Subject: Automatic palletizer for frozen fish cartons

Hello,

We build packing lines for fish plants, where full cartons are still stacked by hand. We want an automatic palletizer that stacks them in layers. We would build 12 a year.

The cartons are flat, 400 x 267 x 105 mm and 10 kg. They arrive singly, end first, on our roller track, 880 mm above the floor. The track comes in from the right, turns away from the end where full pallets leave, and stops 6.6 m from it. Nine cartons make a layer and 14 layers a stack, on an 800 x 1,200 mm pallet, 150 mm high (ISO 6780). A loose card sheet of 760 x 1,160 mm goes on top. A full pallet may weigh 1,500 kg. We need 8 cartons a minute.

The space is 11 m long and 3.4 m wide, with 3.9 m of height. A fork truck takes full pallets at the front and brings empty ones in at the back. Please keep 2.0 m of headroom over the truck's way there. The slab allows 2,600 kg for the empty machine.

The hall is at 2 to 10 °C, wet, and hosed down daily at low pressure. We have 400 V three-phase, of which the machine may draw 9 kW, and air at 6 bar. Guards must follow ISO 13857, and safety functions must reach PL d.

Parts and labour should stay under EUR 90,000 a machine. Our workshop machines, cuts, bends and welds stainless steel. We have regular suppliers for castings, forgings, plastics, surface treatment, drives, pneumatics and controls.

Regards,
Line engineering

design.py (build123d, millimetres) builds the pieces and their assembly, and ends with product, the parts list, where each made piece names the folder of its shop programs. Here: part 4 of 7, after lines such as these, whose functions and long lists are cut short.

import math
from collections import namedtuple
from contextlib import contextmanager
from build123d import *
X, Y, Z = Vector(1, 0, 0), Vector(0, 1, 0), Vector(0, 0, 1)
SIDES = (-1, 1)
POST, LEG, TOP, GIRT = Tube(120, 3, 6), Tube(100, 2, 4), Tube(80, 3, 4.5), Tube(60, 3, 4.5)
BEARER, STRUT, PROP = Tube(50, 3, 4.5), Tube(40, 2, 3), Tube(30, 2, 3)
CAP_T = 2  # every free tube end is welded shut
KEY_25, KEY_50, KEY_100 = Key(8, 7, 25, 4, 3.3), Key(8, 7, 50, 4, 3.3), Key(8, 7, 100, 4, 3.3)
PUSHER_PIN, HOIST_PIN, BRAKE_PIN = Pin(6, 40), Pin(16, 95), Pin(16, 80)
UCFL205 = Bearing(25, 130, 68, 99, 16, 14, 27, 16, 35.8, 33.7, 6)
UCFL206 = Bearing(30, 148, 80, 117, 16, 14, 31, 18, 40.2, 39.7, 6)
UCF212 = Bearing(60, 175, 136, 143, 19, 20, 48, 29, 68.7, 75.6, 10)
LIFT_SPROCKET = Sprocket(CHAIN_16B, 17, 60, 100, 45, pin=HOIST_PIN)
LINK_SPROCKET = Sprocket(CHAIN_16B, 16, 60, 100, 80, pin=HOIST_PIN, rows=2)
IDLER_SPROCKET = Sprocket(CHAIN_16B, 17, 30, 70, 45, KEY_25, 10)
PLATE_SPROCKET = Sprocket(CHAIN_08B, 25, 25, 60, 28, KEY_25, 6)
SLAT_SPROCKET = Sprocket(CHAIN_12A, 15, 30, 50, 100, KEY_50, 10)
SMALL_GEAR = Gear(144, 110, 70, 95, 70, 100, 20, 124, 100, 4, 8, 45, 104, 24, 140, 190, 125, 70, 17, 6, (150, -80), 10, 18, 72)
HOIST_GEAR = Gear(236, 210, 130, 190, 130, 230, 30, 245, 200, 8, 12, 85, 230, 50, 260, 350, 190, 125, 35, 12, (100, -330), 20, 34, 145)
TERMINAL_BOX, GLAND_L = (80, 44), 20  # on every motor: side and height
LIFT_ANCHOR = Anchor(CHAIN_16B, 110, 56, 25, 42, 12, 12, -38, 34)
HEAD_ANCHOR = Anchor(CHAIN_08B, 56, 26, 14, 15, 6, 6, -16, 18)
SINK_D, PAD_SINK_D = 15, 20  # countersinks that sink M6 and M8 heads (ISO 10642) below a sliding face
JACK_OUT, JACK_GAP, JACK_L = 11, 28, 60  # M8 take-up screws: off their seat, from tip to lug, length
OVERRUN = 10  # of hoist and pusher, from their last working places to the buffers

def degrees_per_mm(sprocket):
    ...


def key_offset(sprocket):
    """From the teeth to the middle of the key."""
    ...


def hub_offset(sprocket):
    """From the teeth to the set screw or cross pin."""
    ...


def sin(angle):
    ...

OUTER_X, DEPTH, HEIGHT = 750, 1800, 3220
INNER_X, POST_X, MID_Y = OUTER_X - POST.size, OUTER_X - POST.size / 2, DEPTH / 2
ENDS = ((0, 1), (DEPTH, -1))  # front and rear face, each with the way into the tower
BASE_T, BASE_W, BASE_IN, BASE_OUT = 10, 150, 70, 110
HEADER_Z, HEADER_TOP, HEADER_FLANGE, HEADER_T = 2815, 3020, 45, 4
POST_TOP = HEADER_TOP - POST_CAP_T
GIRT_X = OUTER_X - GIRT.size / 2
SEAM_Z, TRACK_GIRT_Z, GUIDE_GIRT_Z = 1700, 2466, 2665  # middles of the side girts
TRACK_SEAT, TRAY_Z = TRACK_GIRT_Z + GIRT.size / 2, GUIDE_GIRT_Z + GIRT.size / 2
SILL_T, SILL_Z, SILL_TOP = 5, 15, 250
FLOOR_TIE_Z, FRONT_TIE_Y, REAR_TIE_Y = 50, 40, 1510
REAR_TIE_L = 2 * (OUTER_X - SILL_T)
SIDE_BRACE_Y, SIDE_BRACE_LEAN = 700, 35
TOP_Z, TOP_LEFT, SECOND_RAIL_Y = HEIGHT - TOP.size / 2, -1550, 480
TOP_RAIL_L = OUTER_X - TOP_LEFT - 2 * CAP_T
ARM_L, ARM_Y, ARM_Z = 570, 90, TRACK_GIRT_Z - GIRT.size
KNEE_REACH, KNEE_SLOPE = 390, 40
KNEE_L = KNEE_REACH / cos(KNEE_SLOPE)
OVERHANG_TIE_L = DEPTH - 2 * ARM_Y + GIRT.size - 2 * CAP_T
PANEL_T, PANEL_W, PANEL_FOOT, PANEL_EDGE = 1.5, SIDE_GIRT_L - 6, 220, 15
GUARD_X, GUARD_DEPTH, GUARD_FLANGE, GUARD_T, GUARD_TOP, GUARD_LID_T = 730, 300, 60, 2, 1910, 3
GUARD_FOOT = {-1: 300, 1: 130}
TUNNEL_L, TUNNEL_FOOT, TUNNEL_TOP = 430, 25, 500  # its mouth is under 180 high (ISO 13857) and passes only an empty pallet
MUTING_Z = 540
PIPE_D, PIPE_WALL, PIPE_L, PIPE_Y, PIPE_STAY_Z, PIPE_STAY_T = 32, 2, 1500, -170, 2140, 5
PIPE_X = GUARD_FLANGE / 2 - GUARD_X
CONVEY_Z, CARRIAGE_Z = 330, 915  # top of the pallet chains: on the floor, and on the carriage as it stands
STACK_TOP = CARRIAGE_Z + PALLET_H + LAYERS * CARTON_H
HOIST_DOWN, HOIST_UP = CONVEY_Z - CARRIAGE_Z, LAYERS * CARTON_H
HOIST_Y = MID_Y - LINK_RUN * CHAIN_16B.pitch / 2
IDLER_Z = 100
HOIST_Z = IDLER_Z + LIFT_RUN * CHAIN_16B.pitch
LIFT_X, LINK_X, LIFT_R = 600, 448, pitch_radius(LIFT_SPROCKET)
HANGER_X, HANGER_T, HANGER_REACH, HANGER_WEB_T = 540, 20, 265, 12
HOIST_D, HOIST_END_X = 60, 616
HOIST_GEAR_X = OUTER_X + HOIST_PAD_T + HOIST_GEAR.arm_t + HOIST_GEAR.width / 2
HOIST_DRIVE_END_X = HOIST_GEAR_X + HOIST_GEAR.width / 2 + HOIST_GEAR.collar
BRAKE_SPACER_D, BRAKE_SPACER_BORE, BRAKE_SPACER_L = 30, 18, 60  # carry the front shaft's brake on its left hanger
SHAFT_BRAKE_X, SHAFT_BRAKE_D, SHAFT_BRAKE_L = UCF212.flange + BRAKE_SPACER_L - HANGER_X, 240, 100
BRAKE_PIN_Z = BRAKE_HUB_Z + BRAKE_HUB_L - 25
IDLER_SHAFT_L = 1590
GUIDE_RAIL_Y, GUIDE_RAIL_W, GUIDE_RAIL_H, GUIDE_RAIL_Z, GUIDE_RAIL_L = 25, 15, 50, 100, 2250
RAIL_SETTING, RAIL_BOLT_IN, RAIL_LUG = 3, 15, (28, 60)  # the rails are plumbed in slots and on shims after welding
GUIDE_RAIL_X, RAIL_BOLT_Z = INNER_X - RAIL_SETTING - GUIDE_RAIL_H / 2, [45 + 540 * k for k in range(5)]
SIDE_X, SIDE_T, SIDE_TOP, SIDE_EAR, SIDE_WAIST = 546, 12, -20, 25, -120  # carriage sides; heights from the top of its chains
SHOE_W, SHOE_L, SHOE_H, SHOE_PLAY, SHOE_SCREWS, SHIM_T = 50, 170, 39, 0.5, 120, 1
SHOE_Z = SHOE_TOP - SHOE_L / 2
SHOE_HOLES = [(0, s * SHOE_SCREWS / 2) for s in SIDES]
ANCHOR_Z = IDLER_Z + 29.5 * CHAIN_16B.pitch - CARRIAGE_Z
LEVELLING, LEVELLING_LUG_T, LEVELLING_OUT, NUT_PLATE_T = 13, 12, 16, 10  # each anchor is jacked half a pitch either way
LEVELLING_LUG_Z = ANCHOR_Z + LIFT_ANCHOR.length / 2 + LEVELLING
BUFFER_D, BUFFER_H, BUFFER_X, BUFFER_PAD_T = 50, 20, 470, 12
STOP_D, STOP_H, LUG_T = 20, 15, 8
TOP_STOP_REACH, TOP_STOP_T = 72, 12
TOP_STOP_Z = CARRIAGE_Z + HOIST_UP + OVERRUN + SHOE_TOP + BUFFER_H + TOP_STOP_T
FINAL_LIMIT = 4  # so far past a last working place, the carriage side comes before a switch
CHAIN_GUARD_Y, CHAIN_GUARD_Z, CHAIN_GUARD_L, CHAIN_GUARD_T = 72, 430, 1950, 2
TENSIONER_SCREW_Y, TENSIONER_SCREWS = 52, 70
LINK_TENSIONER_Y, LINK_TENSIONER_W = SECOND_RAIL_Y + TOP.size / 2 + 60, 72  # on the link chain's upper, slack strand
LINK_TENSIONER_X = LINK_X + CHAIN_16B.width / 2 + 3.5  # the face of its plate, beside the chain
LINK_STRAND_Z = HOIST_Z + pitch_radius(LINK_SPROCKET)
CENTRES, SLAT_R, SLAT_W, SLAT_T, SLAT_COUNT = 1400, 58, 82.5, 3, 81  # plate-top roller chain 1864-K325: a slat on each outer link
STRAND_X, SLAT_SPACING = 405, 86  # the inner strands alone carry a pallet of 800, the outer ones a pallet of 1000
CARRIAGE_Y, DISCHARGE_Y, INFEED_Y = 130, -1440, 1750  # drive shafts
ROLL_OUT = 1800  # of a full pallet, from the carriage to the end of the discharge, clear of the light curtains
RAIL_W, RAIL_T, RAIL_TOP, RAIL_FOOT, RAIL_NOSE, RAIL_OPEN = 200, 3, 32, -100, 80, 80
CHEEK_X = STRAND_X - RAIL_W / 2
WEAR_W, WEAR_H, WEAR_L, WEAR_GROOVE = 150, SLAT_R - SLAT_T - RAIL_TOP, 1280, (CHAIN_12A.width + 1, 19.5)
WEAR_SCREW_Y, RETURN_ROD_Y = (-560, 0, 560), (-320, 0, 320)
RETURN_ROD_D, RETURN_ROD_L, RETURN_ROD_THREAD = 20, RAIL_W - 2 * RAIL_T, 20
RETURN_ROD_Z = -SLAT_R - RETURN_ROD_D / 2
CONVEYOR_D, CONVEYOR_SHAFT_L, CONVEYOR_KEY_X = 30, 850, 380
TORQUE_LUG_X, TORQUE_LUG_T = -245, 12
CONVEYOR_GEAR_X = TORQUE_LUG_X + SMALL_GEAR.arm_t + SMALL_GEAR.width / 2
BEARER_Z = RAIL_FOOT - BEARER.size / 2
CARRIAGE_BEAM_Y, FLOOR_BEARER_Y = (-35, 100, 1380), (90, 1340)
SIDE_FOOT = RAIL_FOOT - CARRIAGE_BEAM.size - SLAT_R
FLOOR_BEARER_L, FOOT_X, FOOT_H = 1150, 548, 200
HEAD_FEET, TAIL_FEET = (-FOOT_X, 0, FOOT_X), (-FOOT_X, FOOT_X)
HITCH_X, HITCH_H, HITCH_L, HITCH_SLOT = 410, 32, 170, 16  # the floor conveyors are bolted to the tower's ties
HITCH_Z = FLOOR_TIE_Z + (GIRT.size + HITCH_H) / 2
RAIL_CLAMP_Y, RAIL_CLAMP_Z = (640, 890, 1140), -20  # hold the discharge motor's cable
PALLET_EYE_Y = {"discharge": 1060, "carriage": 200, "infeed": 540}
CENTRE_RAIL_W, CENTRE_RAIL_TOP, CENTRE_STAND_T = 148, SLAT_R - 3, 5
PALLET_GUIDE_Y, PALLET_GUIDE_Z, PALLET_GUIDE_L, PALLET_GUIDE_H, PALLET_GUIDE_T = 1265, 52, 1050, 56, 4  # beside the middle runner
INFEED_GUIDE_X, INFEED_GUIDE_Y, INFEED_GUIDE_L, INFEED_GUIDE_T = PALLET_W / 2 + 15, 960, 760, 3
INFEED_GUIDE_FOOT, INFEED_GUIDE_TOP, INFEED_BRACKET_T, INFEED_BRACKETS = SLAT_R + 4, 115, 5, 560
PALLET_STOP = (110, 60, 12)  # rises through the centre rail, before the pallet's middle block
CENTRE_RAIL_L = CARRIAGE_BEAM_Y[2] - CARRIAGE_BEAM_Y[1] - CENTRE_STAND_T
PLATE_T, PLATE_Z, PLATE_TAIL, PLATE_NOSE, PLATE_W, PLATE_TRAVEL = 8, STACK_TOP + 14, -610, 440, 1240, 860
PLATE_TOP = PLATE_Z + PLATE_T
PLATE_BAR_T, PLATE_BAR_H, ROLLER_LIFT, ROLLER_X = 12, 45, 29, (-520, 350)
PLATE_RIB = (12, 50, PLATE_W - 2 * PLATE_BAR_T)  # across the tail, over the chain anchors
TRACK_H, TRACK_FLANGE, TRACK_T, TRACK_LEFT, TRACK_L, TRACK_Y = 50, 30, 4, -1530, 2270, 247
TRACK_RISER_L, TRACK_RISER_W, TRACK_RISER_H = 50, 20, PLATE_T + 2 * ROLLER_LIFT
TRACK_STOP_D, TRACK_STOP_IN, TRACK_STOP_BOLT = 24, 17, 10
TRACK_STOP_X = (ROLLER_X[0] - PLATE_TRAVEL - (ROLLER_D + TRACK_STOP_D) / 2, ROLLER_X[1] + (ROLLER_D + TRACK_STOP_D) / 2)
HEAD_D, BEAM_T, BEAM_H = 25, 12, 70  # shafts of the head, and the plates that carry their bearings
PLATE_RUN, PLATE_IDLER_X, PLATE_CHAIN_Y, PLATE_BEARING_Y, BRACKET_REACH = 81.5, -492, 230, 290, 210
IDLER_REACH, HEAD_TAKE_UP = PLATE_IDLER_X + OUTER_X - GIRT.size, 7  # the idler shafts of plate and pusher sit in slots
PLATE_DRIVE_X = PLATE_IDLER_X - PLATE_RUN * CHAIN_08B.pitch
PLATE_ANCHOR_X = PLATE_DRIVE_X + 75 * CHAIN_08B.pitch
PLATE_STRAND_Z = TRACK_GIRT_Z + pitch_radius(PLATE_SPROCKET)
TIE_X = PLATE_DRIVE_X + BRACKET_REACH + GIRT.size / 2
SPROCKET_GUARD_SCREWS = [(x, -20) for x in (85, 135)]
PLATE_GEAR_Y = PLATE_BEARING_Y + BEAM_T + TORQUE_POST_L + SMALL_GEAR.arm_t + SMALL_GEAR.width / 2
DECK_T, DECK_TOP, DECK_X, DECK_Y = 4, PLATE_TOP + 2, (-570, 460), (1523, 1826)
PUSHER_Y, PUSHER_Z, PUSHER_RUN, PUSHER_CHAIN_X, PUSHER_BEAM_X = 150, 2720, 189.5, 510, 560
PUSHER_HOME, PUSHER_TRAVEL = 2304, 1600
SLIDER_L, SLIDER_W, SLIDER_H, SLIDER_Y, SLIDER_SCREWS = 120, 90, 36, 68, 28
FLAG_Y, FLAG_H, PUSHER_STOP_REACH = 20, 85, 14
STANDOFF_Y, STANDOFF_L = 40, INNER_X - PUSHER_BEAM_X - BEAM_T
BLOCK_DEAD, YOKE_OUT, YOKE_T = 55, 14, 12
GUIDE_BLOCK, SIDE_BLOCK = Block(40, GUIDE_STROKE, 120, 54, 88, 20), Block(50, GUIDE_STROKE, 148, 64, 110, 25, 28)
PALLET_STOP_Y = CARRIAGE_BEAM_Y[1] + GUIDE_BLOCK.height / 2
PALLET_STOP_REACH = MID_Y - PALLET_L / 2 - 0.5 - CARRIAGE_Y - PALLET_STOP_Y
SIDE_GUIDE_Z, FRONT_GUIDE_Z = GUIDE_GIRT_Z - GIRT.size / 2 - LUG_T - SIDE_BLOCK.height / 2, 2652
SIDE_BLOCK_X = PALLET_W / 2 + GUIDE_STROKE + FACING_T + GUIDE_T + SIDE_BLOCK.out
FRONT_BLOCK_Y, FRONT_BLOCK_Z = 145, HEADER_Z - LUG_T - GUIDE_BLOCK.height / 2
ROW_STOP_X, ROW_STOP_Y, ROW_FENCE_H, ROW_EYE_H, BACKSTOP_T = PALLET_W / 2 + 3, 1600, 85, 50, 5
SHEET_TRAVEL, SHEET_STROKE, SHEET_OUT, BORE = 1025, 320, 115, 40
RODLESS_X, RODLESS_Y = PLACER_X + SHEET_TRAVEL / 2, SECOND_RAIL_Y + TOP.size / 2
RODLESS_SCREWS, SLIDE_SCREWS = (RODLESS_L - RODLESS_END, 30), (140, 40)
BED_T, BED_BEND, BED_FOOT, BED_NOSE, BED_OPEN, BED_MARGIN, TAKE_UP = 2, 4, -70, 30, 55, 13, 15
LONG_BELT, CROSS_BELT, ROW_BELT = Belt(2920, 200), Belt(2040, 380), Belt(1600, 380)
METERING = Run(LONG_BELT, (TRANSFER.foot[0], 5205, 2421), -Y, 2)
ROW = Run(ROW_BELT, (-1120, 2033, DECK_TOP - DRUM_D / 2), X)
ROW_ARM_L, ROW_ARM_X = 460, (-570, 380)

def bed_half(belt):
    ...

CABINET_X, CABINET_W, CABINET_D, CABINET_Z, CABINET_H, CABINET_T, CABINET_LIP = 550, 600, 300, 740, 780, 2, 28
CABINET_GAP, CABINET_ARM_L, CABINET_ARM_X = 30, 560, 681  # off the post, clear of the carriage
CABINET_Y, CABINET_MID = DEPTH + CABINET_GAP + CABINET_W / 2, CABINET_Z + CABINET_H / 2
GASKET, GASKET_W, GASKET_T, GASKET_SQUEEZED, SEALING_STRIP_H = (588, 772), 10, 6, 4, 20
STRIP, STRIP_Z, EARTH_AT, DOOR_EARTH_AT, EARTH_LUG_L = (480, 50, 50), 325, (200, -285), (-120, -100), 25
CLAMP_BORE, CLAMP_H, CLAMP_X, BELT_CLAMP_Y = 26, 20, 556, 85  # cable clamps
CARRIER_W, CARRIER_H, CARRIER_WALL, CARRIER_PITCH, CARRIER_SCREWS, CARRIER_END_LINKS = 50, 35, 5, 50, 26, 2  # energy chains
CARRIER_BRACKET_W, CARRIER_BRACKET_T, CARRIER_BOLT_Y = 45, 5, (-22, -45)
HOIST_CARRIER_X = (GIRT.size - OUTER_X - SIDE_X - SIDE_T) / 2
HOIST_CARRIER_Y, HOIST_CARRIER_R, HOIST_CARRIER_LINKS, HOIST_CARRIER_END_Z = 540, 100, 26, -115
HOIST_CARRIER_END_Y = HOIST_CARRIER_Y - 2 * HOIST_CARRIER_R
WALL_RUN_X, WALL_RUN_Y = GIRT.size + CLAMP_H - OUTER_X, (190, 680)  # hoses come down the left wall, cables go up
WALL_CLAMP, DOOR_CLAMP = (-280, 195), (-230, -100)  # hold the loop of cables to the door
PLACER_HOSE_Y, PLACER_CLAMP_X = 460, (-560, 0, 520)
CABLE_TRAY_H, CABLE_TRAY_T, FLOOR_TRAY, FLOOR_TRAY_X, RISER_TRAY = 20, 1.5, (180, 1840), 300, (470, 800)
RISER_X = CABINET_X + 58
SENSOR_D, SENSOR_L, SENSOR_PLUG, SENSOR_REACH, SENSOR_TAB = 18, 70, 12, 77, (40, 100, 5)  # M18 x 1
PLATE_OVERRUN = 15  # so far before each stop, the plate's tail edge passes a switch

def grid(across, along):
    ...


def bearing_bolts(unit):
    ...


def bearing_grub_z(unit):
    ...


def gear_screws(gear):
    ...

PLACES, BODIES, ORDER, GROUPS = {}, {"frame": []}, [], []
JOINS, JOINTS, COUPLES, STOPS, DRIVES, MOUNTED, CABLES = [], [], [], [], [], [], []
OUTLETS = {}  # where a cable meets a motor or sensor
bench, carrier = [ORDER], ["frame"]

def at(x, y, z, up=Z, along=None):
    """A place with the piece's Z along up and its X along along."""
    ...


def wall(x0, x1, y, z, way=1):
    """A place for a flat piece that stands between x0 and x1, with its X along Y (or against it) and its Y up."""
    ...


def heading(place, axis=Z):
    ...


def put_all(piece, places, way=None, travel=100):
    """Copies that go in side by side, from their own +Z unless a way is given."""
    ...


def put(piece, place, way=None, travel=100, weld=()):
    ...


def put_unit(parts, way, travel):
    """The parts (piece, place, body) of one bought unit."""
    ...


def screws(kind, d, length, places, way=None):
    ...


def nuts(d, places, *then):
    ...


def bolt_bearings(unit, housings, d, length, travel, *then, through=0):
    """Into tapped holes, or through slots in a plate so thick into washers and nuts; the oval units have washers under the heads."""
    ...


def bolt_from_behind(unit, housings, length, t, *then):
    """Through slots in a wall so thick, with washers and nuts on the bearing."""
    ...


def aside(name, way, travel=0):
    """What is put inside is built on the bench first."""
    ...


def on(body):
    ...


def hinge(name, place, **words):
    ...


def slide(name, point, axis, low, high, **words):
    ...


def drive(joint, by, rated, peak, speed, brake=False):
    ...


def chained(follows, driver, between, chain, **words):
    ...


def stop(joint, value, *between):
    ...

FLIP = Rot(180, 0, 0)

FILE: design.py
class ShaftLine:
    """A shaft on a hinge of its own, along the Z of its place; its keys point along the place's X."""

    def __init__(self, name, place, d):
        self.place, self.d, self.axis, self.frame, self.body = place, d, heading(place), carrier[-1], hinge(name, place)

    def at(self, z, facing=1):
        return self.place * Pos(0, 0, z) * (FLIP if facing < 0 else Pos())

    def bar(self, piece, z):
        with on(self.body):
            self.shaft = put(piece, self.at(z))

    def pin(self, z, pin, hub):
        with on(self.body):
            name = put(f"Grooved pin {pin.d}x{pin.length}", self.place * at(-pin.length / 2, 0, z, X), travel=pin.length + 10)
        JOINS.extend([name, other, "press"] for other in (self.shaft, hub))

    def key(self, z, key):
        with on(self.body):
            put(f"Key {key.width}x{key.height}x{key.length}", self.place * at(self.d / 2 - key.depth, 0, z, X, Z), travel=30)

    def grub(self, hub, z, d, length):
        with on(self.body):
            put(f"Set screw M{d}x{length}", hub * at(0, self.d / 2 + length, z, Y), travel=40)

    def bearing(self, unit, name, z, facing):
        place = self.at(z, facing)
        put_unit([(f"{name} bearing housing", place, self.frame), (f"{name} bearing inner ring", place, self.body)], self.axis * math.copysign(1, z), 700)
        self.grub(place, bearing_grub_z(unit), unit.grub, unit.grub)
        return place

    def sprocket(self, piece, sprocket, z, keyed=True):
        """Its hub points to the middle of the shaft."""
        end = math.copysign(1, z)
        if keyed and sprocket.key:
            self.key(z - end * key_offset(sprocket), sprocket.key)
        with on(self.body):
            name = put(piece, self.at(z, -end), self.axis * end, 600)
        if sprocket.pin:
            self.pin(z - end * hub_offset(sprocket), sprocket.pin, name)
        else:
            self.grub(self.at(z, -end), hub_offset(sprocket), sprocket.grub, 10)
        return name

    def gearmotor(self, name, gear, place, z, ratio, arm_side, box_way, key=None, brake=True, outlet=None):
        """Shaft-mounted; gives stator and rotor, and the place of the bolt in its torque arm's eye."""
        end = math.copysign(1, z)
        motor = place * at(gear.neck, -gear.offset, 0, X, box_way)
        rear = motor * Pos(0, 0, gear.motor_l)
        rotor = hinge(self.body.replace("shaft", "rotor"), motor)
        arm = place * Pos(0, 0, arm_side * (gear.width + gear.arm_t) / 2 - gear.arm_t / 2)
        parts = [(f"{name} motor stator", motor, self.frame), (f"{name} motor rotor", motor, rotor),
                 (f"{name} gear wheel", self.at(z, -arm_side), self.body),
                 (f"{name} gearbox", place, self.frame), (f"{name} motor cowl", rear, self.frame)]
        if brake:
            parts += [(f"{name} motor brake", rear, self.frame), (f"{name} encoder", rear * Pos(0, 0, 0.4 * gear.cowl_l), self.frame)]
        if key:
            self.key(z, key)
        with aside(self.body + " gearmotor", self.axis * end, 440):
            names = put_unit(parts, Z, 0)
            put("Hoist torque arm" if gear is HOIST_GEAR else "Torque arm", arm, self.axis * arm_side)
            screws("Bolt", gear.thread, round(2.5 * gear.thread),
                   [place * at(x, y, arm_side * (gear.width / 2 + gear.arm_t), Z * arm_side) for x, y in gear_screws(gear)])
        if key:
            self.grub(self.at(z, -arm_side), (gear.width + gear.collar) / 2, 10, 10)
        else:
            JOINS.append([names[2], self.shaft, "press"])  # it slides on, and its shrink disc is then drawn tight
        COUPLES.append({"follows": rotor, "drive": self.body, "ratio": ratio, "between": names[1:3], "unit": True})
        OUTLETS[outlet or name] = rear * Pos((gear.motor_d + TERMINAL_BOX[1]) / 2, 0, GLAND_L)
        return names[:2], place * at(*gear.eye, arm_side * gear.width / 2, Z * -arm_side)


def eye_bolt(place, along):
    screws("Bolt", SMALL_GEAR.eye_bolt, 16, [place], [heading(place) * 16.5, along * 300])


def fit_jack(d, length, tip, seat, *then):
    """A screw whose end bears on tip; its lock nut lies on a lug, so far above."""
    with aside("jack screw", [heading(tip) * (seat + 2), *then]):
        put(f"Bolt M{d}x{length}", tip * Pos(0, 0, length))
        put(f"Nut M{d}", tip * Pos(0, 0, seat), -heading(tip), length)


def weld_jack_lug(tip, seat):
    put("Jack lug", tip * Pos(0, 0, JACK_GAP), heading(tip, X), weld=[seat])


def fit_take_up(tip):
    fit_jack(8, JACK_L, tip, JACK_GAP + LUG_T, heading(tip, X) * 200)


def plate_jack_tips():
    return [at(PLATE_IDLER_X - UCFL205.length / 2, MID_Y + s * (PLATE_BEARING_Y - JACK_OUT), TRACK_GIRT_Z, -X, -Z) for s in SIDES]


def fit_sensor(piece, name, face, sunk, *then, backward=False):
    """face: the mouth of its tapped hole, on the side of the plug; sunk: how far its eye lies beyond."""
    out = SENSOR_L + SENSOR_PLUG - sunk
    put(piece, face * Pos(0, 0, -sunk), [heading(face) * (-out - 10 if backward else sunk + 10), *then])
    put("Sensor nut", face, [heading(face) * (out + 5), *then])
    OUTLETS[name] = face * Pos(0, 0, out)


def sensor_tab(place, weld, way=None):
    put("Sensor tab", place, way, weld=[weld])
    return place * Pos(0, 0, SENSOR_TAB[2])


def weld_tower():
    """Gives the mouths of the sensors' holes."""
    post, sill, girt, guide_girt, eyes = {}, {}, {}, {}, {}
    for s in SIDES:
        for y, e in ENDS:
            MOUNTED.append(put("Base plate", at(s * POST_X, y + e * POST.size / 2, 0, Z, X * s)))
            post[s, e] = put("Post", Pos(s * POST_X, y + e * POST.size / 2, BASE_T), weld=MOUNTED[-1:])
        pair = [post[s, 1], post[s, -1]]
        sill[s] = put("Sill", wall(s * OUTER_X, s * (OUTER_X - SILL_T), MID_Y, 0), X * s, weld=pair)
        seam, girt[s], guide_girt[s] = [put(piece, at(s * GIRT_X, POST.size, z, Y, X * s), X * s, weld=pair)
                                        for piece, z in (("Seam girt", SEAM_Z), ("Track girt", TRACK_GIRT_Z), ("Guide girt", GUIDE_GIRT_Z))]
        for y, e in ENDS:
            put("Side brace", at(s * GIRT_X, y + e * SIDE_BRACE_Y, SEAM_Z + GIRT.size / 2, Z, Y * e) * Rot(0, -SIDE_BRACE_LEAN, 0), X * s,
                weld=[seam, girt[s]])
    front_tie, back_tie = [put("Cross girt", at(-INNER_X, y + e * FRONT_TIE_Y, FLOOR_TIE_Z, X), Y * -e, weld=[post[s, e] for s in SIDES]) for y, e in ENDS]
    rear_tie = put("Rear tie", at(-REAR_TIE_L / 2, REAR_TIE_Y, FLOOR_TIE_Z, X), Z, 300, weld=sill.values())
    put("Floor cable tray", at(FLOOR_TRAY_X, FLOOR_TRAY[1] / 2, CABLE_TRAY_H, -Z), -Y, FLOOR_TRAY[1], weld=[front_tie, rear_tie])
    for s in SIDES:
        for tie, y, e in ((front_tie, DISCHARGE_Y + FLOOR_BEARER_Y[1], 1), (back_tie, INFEED_Y + FLOOR_BEARER_Y[0], -1)):
            put("Hitch lug", wall(s * HITCH_X, s * (HITCH_X + LUG_T), y, HITCH_Z, e), Z, weld=[tie])
    row_z = ROW.foot[2] + BED_FOOT - GIRT.size / 2
    row_girt, deck_girt = [put("Cross girt", at(-INNER_X, DEPTH - GIRT.size / 2, z, X), Y, weld=[post[s, -1] for s in SIDES])
                           for z in (row_z, DECK_TOP - DECK_T - GIRT.size / 2)]

    # what the hoist runs on
    for s in SIDES:
        for tie, y, e in ((front_tie, CARRIAGE_Y + CARRIAGE_BEAM_Y[0], 1), (rear_tie, REAR_TIE_Y, -1)):
            put("Buffer pad", at(s * BUFFER_X, y, FLOOR_TIE_Z + GIRT.size / 2, Z, X * e), weld=[tie])
        put("Buffer block", Pos(s * BUFFER_X, REAR_TIE_Y, 0), -Y, weld=[rear_tie])
        for y, e in ENDS:
            for z in RAIL_BOLT_Z:
                put("Rail lug", at(s * INNER_X, y + e * (GUIDE_RAIL_Y + GUIDE_RAIL_W / 2), GUIDE_RAIL_Z + z, Y * e, X * -s), X * -s, weld=[post[s, e]])
            lug = put("Top stop lug", at(s * INNER_X, y + e * GUIDE_RAIL_Y, TOP_STOP_Z, -Z, X * -s), X * -s, weld=[post[s, e]] + [row_girt] * (e < 0))
            if e > 0:
                put("Top stop gusset", at(s * INNER_X, GUIDE_RAIL_Y - s * LUG_T / 2, TOP_STOP_Z, Y * s, X * -s), Z, weld=[lug, post[s, e]])
        put("Chain guard", at(s * INNER_X, CHAIN_GUARD_Y, CHAIN_GUARD_Z + CHAIN_GUARD_L / 2, Z * -s, X * -s), X * -s, weld=[post[s, 1]])
    put("Hoist torque pad", at(-OUTER_X, DEPTH - HOIST_Y + HOIST_GEAR.eye[0], HOIST_Z + HOIST_GEAR.eye[1], -X), weld=[post[-1, -1]])
    put("Pusher torque pad", at(OUTER_X, PUSHER_Y + SMALL_GEAR.eye[1], PUSHER_Z - SMALL_GEAR.eye[0], X), weld=[post[1, 1]])
    eyes["hoist top"] = sensor_tab(at(SIDE_X - 28, DEPTH - SENSOR_REACH, CARRIAGE_Z + HOIST_UP + FINAL_LIMIT + SIDE_TOP, -X, -Y), row_girt, -Z)
    eyes["hoist bottom"] = sensor_tab(at(SIDE_X + 40, REAR_TIE_Y - (GIRT.size + SENSOR_TAB[0]) / 2, CONVEY_Z - FINAL_LIMIT + SIDE_FOOT, X, Z), rear_tie, -Y)

    # head
    top = {}
    for y, e in ENDS:
        header = put("Header", at(0, y, HEADER_Z, Z, X * e), Y * -e, weld=[post[s, e] for s in SIDES])
        if e > 0:
            put("Front cylinder plate", Pos(0, FRONT_BLOCK_Y, HEADER_Z - LUG_T), -Z, weld=[header])
        for s, x in ((-1, -INNER_X - TOP.size / 2), (1, OUTER_X - TOP.size / 2)):
            cap = put("Post cap", at(s * (OUTER_X + HANGER_X) / 2, y, POST_TOP, Z, X * e), weld=[post[s, e], header])
            hanger = put("Bearing hanger", wall(s * HANGER_X, s * (HANGER_X + HANGER_T), y, HEADER_Z, e), Y * e, 300, weld=[cap, header])
            web = at(s * INNER_X, y + e * (HEADER_FLANGE + HANGER_WEB_T) + s * HANGER_WEB_T / 2, HEADER_Z, Y * -s, X * s)
            put("Hanger web", web, Y * e, 300, weld=[hanger, post[s, e]])
            top[s, e] = put("Top upright", Pos(x, y + e * TOP.size / 2, HEADER_TOP), weld=[cap])
    side_rail = put("Top side rail", at(OUTER_X - TOP.size / 2, TOP.size, TOP_Z - TOP.size, Y), X, weld=[top[1, e] for e in SIDES])
    rails = []
    for piece, y, seats in (("Top rail", TOP.size / 2, [top[s, 1] for s in SIDES]), ("Placer rail", SECOND_RAIL_Y, [side_rail]),
                            ("Top rail", DEPTH - TOP.size / 2, [top[s, -1] for s in SIDES])):
        rails.append(capped(piece, "Top rail cap", at(TOP_LEFT + CAP_T, y, TOP_Z, X), TOP_RAIL_L, Z, seats))
    for x, z in grid(*RODLESS_SCREWS):
        put("Rail sleeve", at(RODLESS_X + x, RODLESS_Y - TOP.size, TOP_Z + z, Y), weld=rails[1:2])
    for x in PLACER_CLAMP_X:
        put("Cable clamp", at(x, PLACER_HOSE_Y, HEIGHT - TOP.size, -Z), weld=rails[1:2])
        put("Cable clamp", Pos(x, SECOND_RAIL_Y, HEIGHT), weld=rails[1:2])
    put("Link tensioner plate", at(LINK_TENSIONER_X + LUG_T, LINK_TENSIONER_Y, LINK_STRAND_Z, -X, Z), Y, weld=rails[1:2])
    put("Cable clamp", at(CLAMP_X, DEPTH - 100, HEADER_Z, -Z, Y), weld=[hanger])
    put("Cable clamp", at(GIRT.size - OUTER_X, WALL_RUN_Y[0], TRACK_GIRT_Z, X, Z), [X * 30, Z * 60, X * 200], weld=[girt[-1]])
    put("Cable clamp", at(GIRT.size - OUTER_X, WALL_RUN_Y[1], SEAM_Z, X, Z), weld=["Seam girt-1"])
    put("Cable clamp", at(-GIRT_X, HOIST_CARRIER_END_Y, SEAM_Z + GIRT.size / 2, Z, Y), weld=["Seam girt-1"])
    put("Energy chain bracket", Pos(GIRT.size - OUTER_X, HOIST_CARRIER_Y + CARRIER_H / 2, SEAM_Z), X, weld=["Seam girt-1"])
    put("Short end rail", at(TOP_LEFT + CAP_T + TOP.size / 2, TOP.size, TOP_Z, Y), Z, weld=rails[:2])
    put("Long end rail", at(TOP_LEFT + CAP_T + TOP.size / 2, RODLESS_Y, TOP_Z, Y), Z, weld=rails[1:])

    # overhang, with the tracks and shaft brackets of the layer plate
    arms = []
    for y, e in ENDS:
        arms.append(capped("Overhang arm", "Girt cap", at(-OUTER_X, y + e * ARM_Y, ARM_Z, -X), ARM_L, -X, [post[-1, e]], both=False))
        foot = at(-OUTER_X, y + e * (ARM_Y - 3), ARM_Z - GIRT.size / 2 - KNEE_L * sin(KNEE_SLOPE))
        put("Knee brace", foot * Rot(0, KNEE_SLOPE - 90, 0), Y * -e, 200, weld=[post[-1, e], arms[-1]])
    tie = capped("Overhang tie", "Girt cap", at(TIE_X, MID_Y - OVERHANG_TIE_L / 2, TRACK_GIRT_Z, Y), OVERHANG_TIE_L, Z, arms)
    bearers = ((TIE_X, tie), (-GIRT_X, girt[-1]), (GIRT_X, girt[1]))
    risers = [put("Track riser", Pos(x, TRACK_Y + TRACK_FLANGE / 2, TRACK_SEAT), -X, weld=[bearer]) for x, bearer in bearers]
    put("Plate track", at(TRACK_LEFT, TRACK_Y, TRACK_SEAT + TRACK_RISER_H + TRACK_H / 2, Y), -X, TRACK_L, weld=risers)
    track = put("Plate track", at(TRACK_LEFT, DEPTH - TRACK_Y, TRACK_SEAT + TRACK_H / 2, -Y), -X, TRACK_L, weld=[bearer for _, bearer in bearers])
    for s, tip in zip(SIDES, plate_jack_tips()):
        y = MID_Y + s * (PLATE_BEARING_Y + BEAM_T / 2)
        weld_jack_lug(tip, put("Idler bracket", at(PLATE_IDLER_X - IDLER_REACH, y - BEAM_T / 2, TRACK_GIRT_Z, Y), X, weld=[girt[-1]]))
        bracket = put("Drive bracket" if s > 0 else "Shaft bracket", at(PLATE_DRIVE_X + BRACKET_REACH, y - BEAM_T / 2, TRACK_GIRT_Z, Y, -X), -X,
                      weld=[tie])
    put("Torque post", at(PLATE_DRIVE_X - SMALL_GEAR.eye[1], MID_Y + PLATE_BEARING_Y + BEAM_T, TRACK_GIRT_Z - SMALL_GEAR.eye[0], Y), weld=[bracket])
    tail = at(PLATE_TAIL, DEPTH - TRACK_Y - SENSOR_REACH, TRACK_SEAT, -Z, -Y)
    eyes["plate shut"] = sensor_tab(Pos(-PLATE_OVERRUN, 0) * tail, track, [Z * -150, Y * -400, X * 200])
    eyes["plate open"] = sensor_tab(Pos(PLATE_OVERRUN - PLATE_TRAVEL, 8) * tail, track)  # set back, so that the plate motor lifts out past it
    props = [put("Tray upright", Pos(TIE_X, y + e * ARM_Y, TRACK_SEAT), weld=[tie]) for y, e in ENDS]
    bearer = capped("Overhang tie", "Girt cap", at(TIE_X, MID_Y - OVERHANG_TIE_L / 2, GUIDE_GIRT_Z, Y), OVERHANG_TIE_L, Z, props)
    put("Tray rail", at(-OUTER_X, ARM_Y, GUIDE_GIRT_Z, -X), Z, weld=[bearer, post[-1, 1]])
    for s in SIDES:
        put("Side cylinder plate", at(s * SIDE_BLOCK_X, MID_Y, SIDE_GUIDE_Z + SIDE_BLOCK.height / 2, Z, Y * s), X * -s, weld=[guide_girt[s]])
    put("Sheet tray", Pos(-SHEET_TRAVEL, MID_Y, TRAY_Z), weld=[bearer, guide_girt[-1]])

    # row station behind the tower
    row_arms = [capped("Row arm", "Girt cap", at(x, DEPTH, row_z, Y), ROW_ARM_L, Y, [row_girt], both=False) for x in ROW_ARM_X]
    deck = put("Deck plate", Pos(0, DECK_Y[0], DECK_TOP - DECK_T), weld=[deck_girt])
    bed = put("Row belt bed", belt_base(ROW), weld=row_arms)
    weld_bed_ends(ROW, bed, METERING)
    backstop = at(METERING.foot[0], ROW.foot[1] - bed_half(ROW_BELT), DECK_TOP, -Y)
    put("Row backstop", backstop, Z, 200, weld=[bed])
    put("Row stop", at(ROW_STOP_X, ROW_STOP_Y, DECK_TOP, X), Z, weld=[deck])
    eyes["carton count"] = backstop * Pos(0, ROW_EYE_H, BACKSTOP_T)
    eyes["row complete"] = at(ROW_STOP_X + LUG_T, ROW.foot[1], DECK_TOP + ROW_EYE_H, X)

    # beams of the row pusher
    home = PUSHER_HOME + SLIDER_Y
    for s in SIDES:
        standoffs = [put("Beam standoff", at(s * INNER_X, y + e * STANDOFF_Y, PUSHER_Z, X * -s), weld=[post[s, e]]) for y, e in ENDS]
        beam = put("Pusher beam", wall(s * PUSHER_BEAM_X, s * (PUSHER_BEAM_X + BEAM_T), 0, PUSHER_Z), X * -s, weld=standoffs)
        for y, e in ((home - PUSHER_TRAVEL, 1), (home, -1)):
            put("Pusher stop lug", at(s * PUSHER_BEAM_X, y - e * (SLIDER_L / 2 + OVERRUN + STOP_H + LUG_T), PUSHER_Z, Y * e, X * -s), weld=[beam])
    for name, y in (("pusher home", PUSHER_HOME), ("pusher out", PUSHER_HOME - PUSHER_TRAVEL)):
        eyes[name] = sensor_tab(at(PUSHER_BEAM_X + BEAM_T, y + FLAG_Y, PUSHER_Z + FLAG_H - 15, X, Z), beam, Z)
    eyes["stack top"] = sensor_tab(at(OUTER_X - GIRT.size - SENSOR_TAB[2], 1300, STACK_TOP - 10, X, Z), girt[1], -X)
    for name, y, e in (("inner muting", POST.size, 1), ("outer muting", 0, -1)):
        eyes[name] = sensor_tab(at(INNER_X + POST.corner, y + e * SENSOR_REACH, MUTING_Z, X, Y * e), post[1, 1], Y * e)
    return eyes


def weld_guards():
    for s, hand, post in ((-1, "Left", "Post-1"), (1, "Right", "Post-3")):
        guard = put(f"{hand} entry guard", Pos(s * GUARD_X, 0, GUARD_FOOT[s]), -Y, weld=[post])
        put(f"{hand} guard lid", Pos(-s * PIPE_X, 0, GUARD_TOP), weld=[guard, post])
    tunnel = put("Pallet tunnel", Pos(0, DEPTH, 0), Y, weld=["Post-2", "Post-4"])
    put("Rear guard", Pos(0, DEPTH, TUNNEL_TOP), Y, TUNNEL_L + 50, weld=["Post-2", "Post-4", tunnel])
    stay = put("Pipe stay", Pos(PIPE_X, 0, PIPE_STAY_Z), -Y, weld=["Post-1"])
    put("Supply pipe", Pos(PIPE_X, PIPE_Y, GUARD_TOP + GUARD_LID_T), Z, 300, weld=["Left guard lid-1", stay])

def weld_cabinet():
    arm = capped("Cabinet arm", "Girt cap", at(CABINET_ARM_X, DEPTH, CABINET_Z - CABINET_T - GIRT.size / 2, Y), CABINET_ARM_L, Y, ["Post-4"], both=False)
    standoff = put("Cabinet standoff", at(GIRT_X, DEPTH, CABINET_Z + CABINET_H - STRUT.size / 2, Y), weld=["Post-4"])
    with aside("cabinet", [Z * 5, X * 400]):
        shell = put("Cabinet shell", Pos(CABINET_X, CABINET_Y, CABINET_Z), weld=[standoff])
        put("Earth stud", BACK * Pos(*EARTH_AT), travel=320, weld=[put("Mounting plate", BACK, weld=[shell])])
        put("Cable clamp", BACK * at(CABINET_T - CABINET_W / 2, *WALL_CLAMP, X), [Y * 40, X * 200], weld=[shell])
        floor = put("Cabinet end", Pos(CABINET_X, CABINET_Y, CABINET_Z - CABINET_T), -Z, weld=[shell, arm])
        roof = put("Cabinet end", Pos(CABINET_X, CABINET_Y, CABINET_Z + CABINET_H), weld=[shell])
        for s, end in zip(SIDES, (floor, roof)):
            put("Sealing strip", at(CABINET_X + CABINET_D - CABINET_T, CABINET_Y, CABINET_MID + s * (CABINET_H - SEALING_STRIP_H) / 2, X), weld=[end])
        for place in HINGES:
            put("Hinge base", place, -Y, weld=[shell])
    put("Riser cable tray", at(RISER_X - CABLE_TRAY_H - 8, CABINET_Y, CABINET_Z + CABINET_H + CABINET_T + RISER_TRAY[1] / 2, X), weld=[roof])


def capped(piece, cap, place, length, way, weld, both=True):
    name = put(piece, place, way, weld=weld)
    for end in [Pos(0, 0, length)] + [FLIP] * both:
        put(cap, place * end, travel=50, weld=[name])
    return name


def fit_shaft_brake(line):
    """Holds the front shaft against the frame, so that each hoist shaft has a brake of its own; gives the places of its bolts."""
    brake = line.at(SHAFT_BRAKE_X)
    _, hub = put_unit([("Shaft brake", brake, line.frame), ("Shaft brake hub", brake, line.body)], -X, 400)
    line.pin(SHAFT_BRAKE_X + BRAKE_PIN_Z, BRAKE_PIN, hub)
    put_all("Brake spacer", [brake * at(u, v, 0, -Z) for u, v in bearing_bolts(UCF212)])
    return [brake * Pos(u, v, SHAFT_BRAKE_L) for u, v in bearing_bolts(UCF212)]


def fit_tensioner(piece, plate, width, bolt):
    put(piece, plate * Pos(0, 0, LUG_T))
    screws("Bolt", 8, bolt, [plate * Pos(TENSIONER_SCREW_Y, s * TENSIONER_SCREWS / 2, LUG_T + width) for s in SIDES], [heading(plate) * 200])


def fit_hoist():
    """Gives the lift sprockets, the idler sprockets, and the motor."""
    lifts, idlers, links = {}, {}, []
    for (y, e), end in zip(ENDS, ("front", "rear")):
        line = ShaftLine(f"{end} hoist shaft", at(0, y + e * HOIST_Y, HOIST_Z, X), HOIST_D)
        with aside(line.body, [Y * e * 250, Z * -30, Y * e * 300, Z * 700]):
            line.bar(f"{end.title()} hoist shaft", -HOIST_END_X if e > 0 else -HOIST_DRIVE_END_X)
            if e > 0:
                brake_bolts = fit_shaft_brake(line)
            links.append(line.sprocket("Link sprocket", LINK_SPROCKET, LINK_X))
            housings = [line.bearing(UCF212, "Hoist", s * HANGER_X, -s) for s in SIDES]
            for s in SIDES:
                lifts[s, e] = line.sprocket("Lift sprocket", LIFT_SPROCKET, s * LIFT_X)
        if e > 0:
            screws("Bolt", 16, SHAFT_BRAKE_L + BRAKE_SPACER_L + UCF212.flange + HANGER_T, brake_bolts, [X * 205, Y * 300])
        bolt_bearings(UCF212, housings[e > 0:], 16, 40, 200, Y * e * 500)
        idler = ShaftLine(f"{end} idler shaft", at(0, y + e * HOIST_Y, IDLER_Z, X, -Y), UCFL206.bore)
        with on(idler.body):
            for s in SIDES:
                idlers[s, e] = put("Idler sprocket", idler.at(s * LIFT_X, -s), Z, 200)
            put("Hoist idler shaft", idler.at(-IDLER_SHAFT_L / 2), X, IDLER_SHAFT_L + 50)
        for s in SIDES:
            idler.grub(idler.at(s * LIFT_X, -s), hub_offset(IDLER_SPROCKET), 10, 20)
        idler.place *= Rot(0, 0, 90)
        bolt_bearings(UCFL206, [idler.bearing(UCFL206, "Shaft", s * OUTER_X, s) for s in SIDES], 12, 40, 45, Y * e * 70, Z * 400, through=SILL_T)
    box = at(-HOIST_GEAR_X, DEPTH - HOIST_Y, HOIST_Z, X)
    motor, eye = line.gearmotor("Hoist", HOIST_GEAR, box, -HOIST_GEAR_X, 50, 1, Z)
    screws("Bolt", HOIST_GEAR.eye_bolt, 35, [eye], [X * -300])
    chained("front hoist shaft", "rear hoist shaft", links, put("Link chain", at(LINK_X, HOIST_Y, HOIST_Z, X), "opened"))
    fit_tensioner("Link chain tensioner", PLACES["Link tensioner plate"][0], LINK_TENSIONER_W, 80)
    return lifts, idlers, motor


def weld_conveyor(name, base, beams):
    rails = [put("Conveyor rail", base * at(s * STRAND_X, CENTRES / 2, 0, Z, X * s), weld=beams) for s in SIDES]
    put("Torque lug", base * wall(TORQUE_LUG_X - TORQUE_LUG_T, TORQUE_LUG_X, 0, 0), Z, weld=beams[-2:-1])
    return rails, sensor_tab(base * at(STRAND_X + RAIL_W / 2, PALLET_EYE_Y[name], SLAT_R + 35, X, Z), rails[1])


def fit_conveyor(name, base, eye):
    for s in SIDES:
        middle = base * Pos(s * STRAND_X, CENTRES / 2, 0)
        put("Wear strip", middle * at(0, 0, RAIL_TOP, -Y), [Y * -CENTRES] if name == "infeed" else Z)
        screws("Countersunk screw", 6, 35, [middle * Pos(0, y, RAIL_TOP + WEAR_H - sunk(6, SINK_D)) for y in WEAR_SCREW_Y])
        nuts(6, [middle * at(0, y, RAIL_TOP - RAIL_T, -Z) for y in WEAR_SCREW_Y])
        put_all("Return rod", [middle * at(-RETURN_ROD_L / 2, y, RETURN_ROD_Z, X) for y in RETURN_ROD_Y], -Z, 60)
        for t in SIDES:
            screws("Bolt", 8, 20, [middle * at(t * RAIL_W / 2, y, RETURN_ROD_Z, X * t) for y in RETURN_ROD_Y])
    wheels = []
    for y, end, e in ((0, "drive", 1), (CENTRES, "tail", -1)):
        line = ShaftLine(f"{name} {end} shaft", base * at(0, y, 0, X), CONVEYOR_D)
        with aside(line.body, Z, 300):
            line.bar(f"Conveyor {end} shaft", -CONVEYOR_SHAFT_L / 2)
            if end == "drive":
                motor, bolt = line.gearmotor("Conveyor", SMALL_GEAR, line.at(CONVEYOR_GEAR_X), CONVEYOR_GEAR_X, 50, -1, -Z, KEY_100, False, name)
            housings = [line.bearing(UCFL206, "Shaft", s * CHEEK_X, -s) for s in SIDES]
            for s in SIDES:
                if end == "drive":
                    line.key(s * CONVEYOR_KEY_X, KEY_50)
                hub = line.at(s * STRAND_X) * Rot(0, 0, 180 / SLAT_SPROCKET.teeth * (end == "tail"))  # the tail wheels stand half a tooth on
                with on(line.body):
                    wheels.append(put("Slat chain sprocket", hub, X * s))
                line.grub(hub, 0, SLAT_SPROCKET.grub, 10)
        bolt_from_behind(UCFL206, housings, 35, RAIL_T, Z * -80, Y * e * 260)
    eye_bolt(bolt, Y)
    chains = [put("Slat chain", base * at(s * STRAND_X + t * SLAT_SPACING / 2, 0, 0, X), "opened") for s in SIDES for t in SIDES]
    fit_sensor("Photocell", name + " pallet", eye, 30)
    for k, chain in enumerate(chains):
        chained(f"{name} tail shaft", f"{name} drive shaft", [wheels[2 + k // 2], wheels[k // 2]], chain)
    drive(f"{name} drive shaft", motor, 330, 500, 168)  # 1.1 kW at 28 rpm


def sunk(d, countersink):
    return countersink / 2 - 1.12 * d


def weld_discharge(base, rails):
    end_plate = put("End plate", base * at(0, -RAIL_NOSE, 0, -Y), weld=rails)
    for s in SIDES:
        put("Nip guard", base * Pos(s * STRAND_X, -RAIL_NOSE, RAIL_TOP), weld=[end_plate])
    for y in RAIL_CLAMP_Y:
        put("Cable clamp", base * at(-CHEEK_X, y, RAIL_CLAMP_Z, X), weld=rails[:1])


def weld_infeed(base, rails):
    put("Tunnel mask", at(0, DEPTH + TUNNEL_L + PANEL_T, 0, -Y), -Z, 400, weld=rails)
    for s, rail in zip(SIDES, rails):
        put("Tail hood", base * Pos(s * STRAND_X, CENTRES + RAIL_NOSE, 0), Y, 300, weld=[rail])
        brackets = [put("Infeed guide bracket", base * at(s * INFEED_GUIDE_X, INFEED_GUIDE_Y + (t * INFEED_BRACKETS + s * INFEED_BRACKET_T) / 2, 0, Y * -s, X * s),
                        X * s, 150, weld=[rail]) for t in SIDES]
        put("Infeed guide", base * at(s * INFEED_GUIDE_X, INFEED_GUIDE_Y, 0, Z, X * s), X * -s, weld=brackets)


def fit_floor_conveyor(name, y, e, weld_fittings):
    """e: along Y, away from the tower."""
    base = Pos(0, y, CONVEY_Z - SLAT_R)
    hitch_y = y + FLOOR_BEARER_Y[e < 0]
    with aside(name + " conveyor", Y * e, 1800):
        bearers = [capped(piece, "Bearer cap", base * at(-FLOOR_BEARER_L / 2, v, BEARER_Z, X, Z), FLOOR_BEARER_L, Z, [])
                   for piece, v in zip(("Head bearer", "Tail bearer"), FLOOR_BEARER_Y)]
        rails, eye = weld_conveyor(name, base, bearers)
        weld_fittings(base, rails)
        for s in SIDES:
            put("Hitch plate", wall(s * (HITCH_X - LUG_T), s * HITCH_X, hitch_y, HITCH_Z), -Z, weld=[bearers[e < 0]])
        feet = [(x, v) for v, row in zip(FLOOR_BEARER_Y, (HEAD_FEET, TAIL_FEET)) for x in row]
        for x, v in feet:
            with aside(name + " foot", -Z, 120):
                put("Levelling foot", at(x, y + v, 0, Z, Y * e))
                put("Nut M16", base * at(x, v, RAIL_FOOT - BEARER.size, -Z), Z, 120)
        put_all("Nut M16", [base * Pos(x, v, RAIL_FOOT) for x, v in feet], travel=40)
        fit_conveyor(name, base, eye)
    for s in SIDES:
        screws("Bolt", 10, 2 * LUG_T, [at(s * (HITCH_X - LUG_T), hitch_y, HITCH_Z, X * -s)], [X * -s * 250])


def fit_anchor(anchor, name, face, way):
    """face: on the carrying plate, under the chain's middle."""
    put(f"{name} chain anchor", face, way)
    comb = put(f"{name} chain comb", face * Pos(0, 0, anchor.plane - anchor.comb / 2), way)
    return comb, [face * Pos(anchor.bolt_x, s * anchor.bolt_y, 0) for s in SIDES]


def fit_head_anchor(face):
    comb, holes = fit_anchor(HEAD_ANCHOR, "Head", face, [heading(face) * 18, Z * -300])
    screws("Bolt", HEAD_ANCHOR.bolt, 25, [hole * Pos(0, 0, HEAD_ANCHOR.plane + HEAD_ANCHOR.comb / 2) for hole in holes])
    return comb


def fit_guide_rails(y, e):
    """The front pair goes on when the carriage is in."""
    for s in SIDES:
        put("Guide rail", at(s * GUIDE_RAIL_X, y + e * GUIDE_RAIL_Y, GUIDE_RAIL_Z, Z, X * s), -Y if e > 0 else [X * -s * 55, Vector(0, -65, -10), X * -s * 100])
        seat = y + e * (GUIDE_RAIL_Y + GUIDE_RAIL_W / 2 + LUG_T)
        screws("Bolt", 8, 20, [at(s * (INNER_X - RAIL_BOLT_IN), seat, GUIDE_RAIL_Z + z, Y * e) for z in RAIL_BOLT_Z], [Y * e * 22, X * -s * 100])


def fit_shoe(piece, place, holes, way):
    with aside(piece.lower(), way, 100):
        shoe = put(piece, place)
        put_all("Threaded insert", [place * Pos(u, v) for u, v in holes], -heading(place), 30)
    return shoe


def fit_energy_chain(piece, place, screw):
    put(piece, place, heading(place, Y), 50)
    screws("Button screw", 6, screw, [place * at(s * CARRIER_SCREWS / 2, CARRIER_WALL, 0, Y) for s in SIDES])


def fit_lift_anchor(s, y):
    """It slides in slots until its jack screw has levelled the carriage; gives the comb."""
    face = at(s * (SIDE_X + SIDE_T), y, CARRIAGE_Z + ANCHOR_Z, X * s)
    comb, holes = fit_anchor(LIFT_ANCHOR, "Lift", face, [Z * -260, X * -s * 200])
    put("Anchor nut plate", face * at(LIFT_ANCHOR.bolt_x, 0, -SIDE_T, -Z), Z, 200)
    screws("Bolt", LIFT_ANCHOR.bolt, 70, [hole * Pos(0, 0, LIFT_ANCHOR.plane + LIFT_ANCHOR.comb / 2) for hole in holes])
    fit_jack(LIFT_ANCHOR.bolt, 50, levelling_lug(s, y) * Pos(0, 0, -LEVELLING), LEVELLING + LEVELLING_LUG_T)
    return comb


def levelling_lug(s, y):
    return at(s * (SIDE_X + SIDE_T + LEVELLING_OUT), y + LIFT_ANCHOR.bolt_x, CARRIAGE_Z + LEVELLING_LUG_Z, Z, X * s)


def fit_pallet_stop(base):
    place = base * at(0, PALLET_STOP_Y, CENTRE_RAIL_TOP - PALLET_STOP[2] - YOKE_OUT, Z, -X)
    yoke = fit_cylinder("pallet stop", "Guide", GUIDE_BLOCK, place, CENTRE_STAND_T, [Z * 300])
    with on("pallet stop"):
        put("Pallet stop", Pos(yoke.position + Vector(0, PALLET_STOP_REACH - PALLET_STOP[1] / 2, PALLET_STOP[2] / 2)))
        sink_yoke_screws(yoke, PALLET_STOP[2])


def fit_carriage(lifts, idlers, motor):
    base = Pos(0, CARRIAGE_Y, CARRIAGE_Z - SLAT_R)
    buffers = put_all("Hoist buffer", [pad * Pos(0, 0, BUFFER_PAD_T) for pad in PLACES["Buffer pad"]])
    top_stops = put_all("Hoist buffer", [lug * Pos(TOP_STOP_REACH, 0, TOP_STOP_T) for lug in PLACES["Top stop lug"]])
    fit_guide_rails(*ENDS[1])
    strands, combs = {e: y + e * HOIST_Y + LIFT_R for y, e in ENDS}, {}
    with on(slide("hoist", (0, MID_Y, CARRIAGE_Z), Z, HOIST_DOWN - OVERRUN, HOIST_UP + OVERRUN, after={"pallet load": ROLL_OUT})):
        with aside("carriage", [Z * -540, Y * -2300]):
            beams = [put("Carriage beam", base * at(-SIDE_X, y, BEARER_Z, X), Z) for y in CARRIAGE_BEAM_Y]
            sides = [put("Carriage side", wall(s * SIDE_X, s * (SIDE_X + SIDE_T), 0, CARRIAGE_Z), X * s, weld=beams) for s in SIDES]
            for s, side in zip(SIDES, sides):
                for y in strands.values():
                    put("Levelling lug", levelling_lug(s, y), X * s, weld=[side])
            stands = [put("Centre stand", base * at(0, CARRIAGE_BEAM_Y[1] + CENTRE_RAIL_L * (e > 0), 0, Y * e, X * -e), Z, weld=[beam])
                      for e, beam in zip(SIDES, beams[1:])]
            rail = put("Centre rail", base * Pos(0, CARRIAGE_BEAM_Y[1], CENTRE_RAIL_TOP), weld=stands)
            for s in SIDES:
                put("Pallet guide", base * at(s * CENTRE_RAIL_W / 2, PALLET_GUIDE_Y, PALLET_GUIDE_Z, Z * s, X * s), X * s, weld=[rail])
            _, eye = weld_conveyor("carriage", base, beams)
            fit_pallet_stop(base)
            fit_conveyor("carriage", base, eye)
    fit_guide_rails(*ENDS[0])
    with on("hoist"):
        for s in SIDES:
            for y, e in ENDS:
                face = at(s * (SIDE_X + SIDE_T), y + e * GUIDE_RAIL_Y, CARRIAGE_Z + SHOE_Z, X * s)
                over_the_side = [Z * 250, X * -s * 200]
                fit_shoe("Guide shoe" if e > 0 else "Floating guide shoe", face * Pos(0, 0, SHIM_T), SHOE_HOLES, over_the_side)
                put("Shoe shim", face, over_the_side)
                screws("Bolt", 8, 25, [face * at(u, v, -SIDE_T, -Z) for u, v in SHOE_HOLES], [X * -s * 30, Z * 300])
                combs[s, e] = fit_lift_anchor(s, strands[e])
        y, z = HOIST_CARRIER_END_Y + CARRIER_H / 2, CARRIAGE_Z + HOIST_CARRIER_END_Z
        bracket = at(-SIDE_X - SIDE_T, y, z, -Z, -X)
        put("Energy chain bracket", bracket, -X, 300)
        screws("Bolt", 8, 16, [bracket * at(CARRIER_BRACKET_T, v, 0, X) for v in CARRIER_BOLT_Y])
        fit_energy_chain("Energy chain end", at(HOIST_CARRIER_X, y, z, -Z), 10)
    fit_energy_chain("Hoist energy chain", at(HOIST_CARRIER_X, HOIST_CARRIER_Y + CARRIER_H / 2, SEAM_Z, -Z), 10)
    chains = {(s, e): put("Lift chain", at(s * LIFT_X, y + e * HOIST_Y, HOIST_Z, X, -Z), "opened") for s in SIDES for y, e in ENDS}
    for (s, e), chain in chains.items():
        end = "front" if e > 0 else "rear"
        chained(f"{end} hoist shaft", "hoist", [lifts[s, e], combs[s, e]], chain, ratio=degrees_per_mm(LIFT_SPROCKET))
        chained(f"{end} idler shaft", f"{end} hoist shaft", [idlers[s, e], lifts[s, e]], chain)
    stop("hoist", HOIST_DOWN - OVERRUN, beams[0], buffers[0])
    stop("hoist", HOIST_UP + OVERRUN, sides[0], top_stops[0])
    drive("hoist", motor, 23500, 30000, 208, True)  # 5.5 kW at 29 rpm; the inverter limits the peak


def head_bearings(line, half):
    """Their bolts lie level, a quarter turn from the keys."""
    line.place *= Rot(0, 0, 90)
    housings = [line.bearing(UCFL205, "Head", s * half, -s) for s in SIDES]
    line.place *= Rot(0, 0, -90)
    return housings


def bolt_head_bearings(housings, slotted):
    if slotted:
        bolt_from_behind(UCFL205, housings, 40, BEAM_T, Z * -200)
    else:
        bolt_bearings(UCFL205, housings, 12, 30, 31, Z * -200)


def fit_layer_plate():
    with on(slide("layer plate", (0, MID_Y, PLATE_TOP), -X, 0, PLATE_TRAVEL)):
        rollers = []
        with aside("layer plate", -X, 2100):
            plate = put("Layer plate", Pos(0, MID_Y, PLATE_Z))
            put("Plate rib", at(PLATE_TAIL + PLATE_RIB[0] / 2, MID_Y, PLATE_TOP + PLATE_RIB[1] / 2, Y), Z, weld=[plate])
            bars = [at(0, MID_Y + e * (PLATE_W / 2 - PLATE_BAR_T), z, Y * e) for e, z in ((-1, PLATE_TOP), (1, PLATE_Z))]
            for s, bar in zip(SIDES, bars):
                put("Plate side bar", bar, weld=[plate])
                put("Plate lug", at(PLATE_ANCHOR_X, MID_Y + s * (PLATE_CHAIN_Y - HEAD_ANCHOR.plane - LUG_T), PLATE_Z, Y * s, X * -s), -Z, weld=[plate])
            for bar, track in zip(bars, ("Plate track-1", "Plate track-2")):
                for x in ROLLER_X:
                    place = bar * Pos(x, ROLLER_LIFT, PLATE_BAR_T)
                    body = hinge(f"plate roller {len(rollers) + 1}", place)
                    rollers.append(put_unit([("Track roller", place, body), ("Roller stud", place, None)], heading(place), 30)[0])
    for track, pair in zip(PLACES["Plate track"], (rollers[:2], rollers[2:])):
        for x, value, roller in zip(TRACK_STOP_X, (PLATE_TRAVEL, 0), pair):
            middle = at(*(track * Pos(x - TRACK_LEFT, 0, TRACK_STOP_IN)).position, -Z)
            sleeve = put("Track stop", middle * Pos(0, 0, TRACK_T - TRACK_H / 2), X * math.copysign(1, x), 500)
            screws("Bolt", TRACK_STOP_BOLT, 60, [middle * at(0, 0, -TRACK_H / 2, -Z)])
            nuts(TRACK_STOP_BOLT, [middle * Pos(0, 0, TRACK_H / 2)])
            stop("layer plate", value, roller, sleeve)
    wheels = {}
    for x, end, key_way in ((PLATE_IDLER_X, "idler", -Z), (PLATE_DRIVE_X, "drive", Z)):
        line = ShaftLine(f"plate {end} shaft", at(x, MID_Y, TRACK_GIRT_Z, Y, key_way), HEAD_D)
        with aside(line.body, Z if end == "drive" else -Z, 300):
            line.bar(f"Plate {end} shaft", -PLATE_BEARING_Y)
            wheels[end] = [line.sprocket("Plate sprocket", PLATE_SPROCKET, s * PLATE_CHAIN_Y, end == "drive") for s in SIDES]
            housings = head_bearings(line, PLATE_BEARING_Y)
            if end == "drive":
                motor, bolt = line.gearmotor("Plate", SMALL_GEAR, at(x, MID_Y + PLATE_GEAR_Y, TRACK_GIRT_Z, Y, -Z), PLATE_GEAR_Y, 15, -1, Z, KEY_50)
        bolt_head_bearings(housings, slotted=end == "idler")
    for tip in plate_jack_tips():
        fit_take_up(tip)
    eye_bolt(bolt, X)
    with on("layer plate"):
        combs = [fit_head_anchor(at(PLATE_ANCHOR_X, MID_Y + s * (PLATE_CHAIN_Y - HEAD_ANCHOR.plane), PLATE_STRAND_Z, Y * s, -Z)) for s in SIDES]
    chains = [put("Plate chain", at(PLATE_DRIVE_X, MID_Y + s * PLATE_CHAIN_Y, TRACK_GIRT_Z, -Y), "opened") for s in SIDES]
    for idler, wheel, comb, chain in zip(*wheels.values(), combs, chains):
        chained("plate drive shaft", "layer plate", [wheel, comb], chain, ratio=-degrees_per_mm(PLATE_SPROCKET))
        chained("plate idler shaft", "plate drive shaft", [idler, wheel], chain)
    guard = Pos(PLATE_DRIVE_X, MID_Y, TRACK_GIRT_Z)
    put("Sprocket guard", guard, -Z, 300)
    for s in SIDES:
        screws("Button screw", 6, 10, [guard * at(x, s * (PLATE_BEARING_Y - PANEL_T), z, Y * -s) for x, z in SPROCKET_GUARD_SCREWS])
    drive("layer plate", motor, 1300, 2200, 490, True)  # 0.75 kW at 93 rpm: 68 N m on a pitch radius of 51
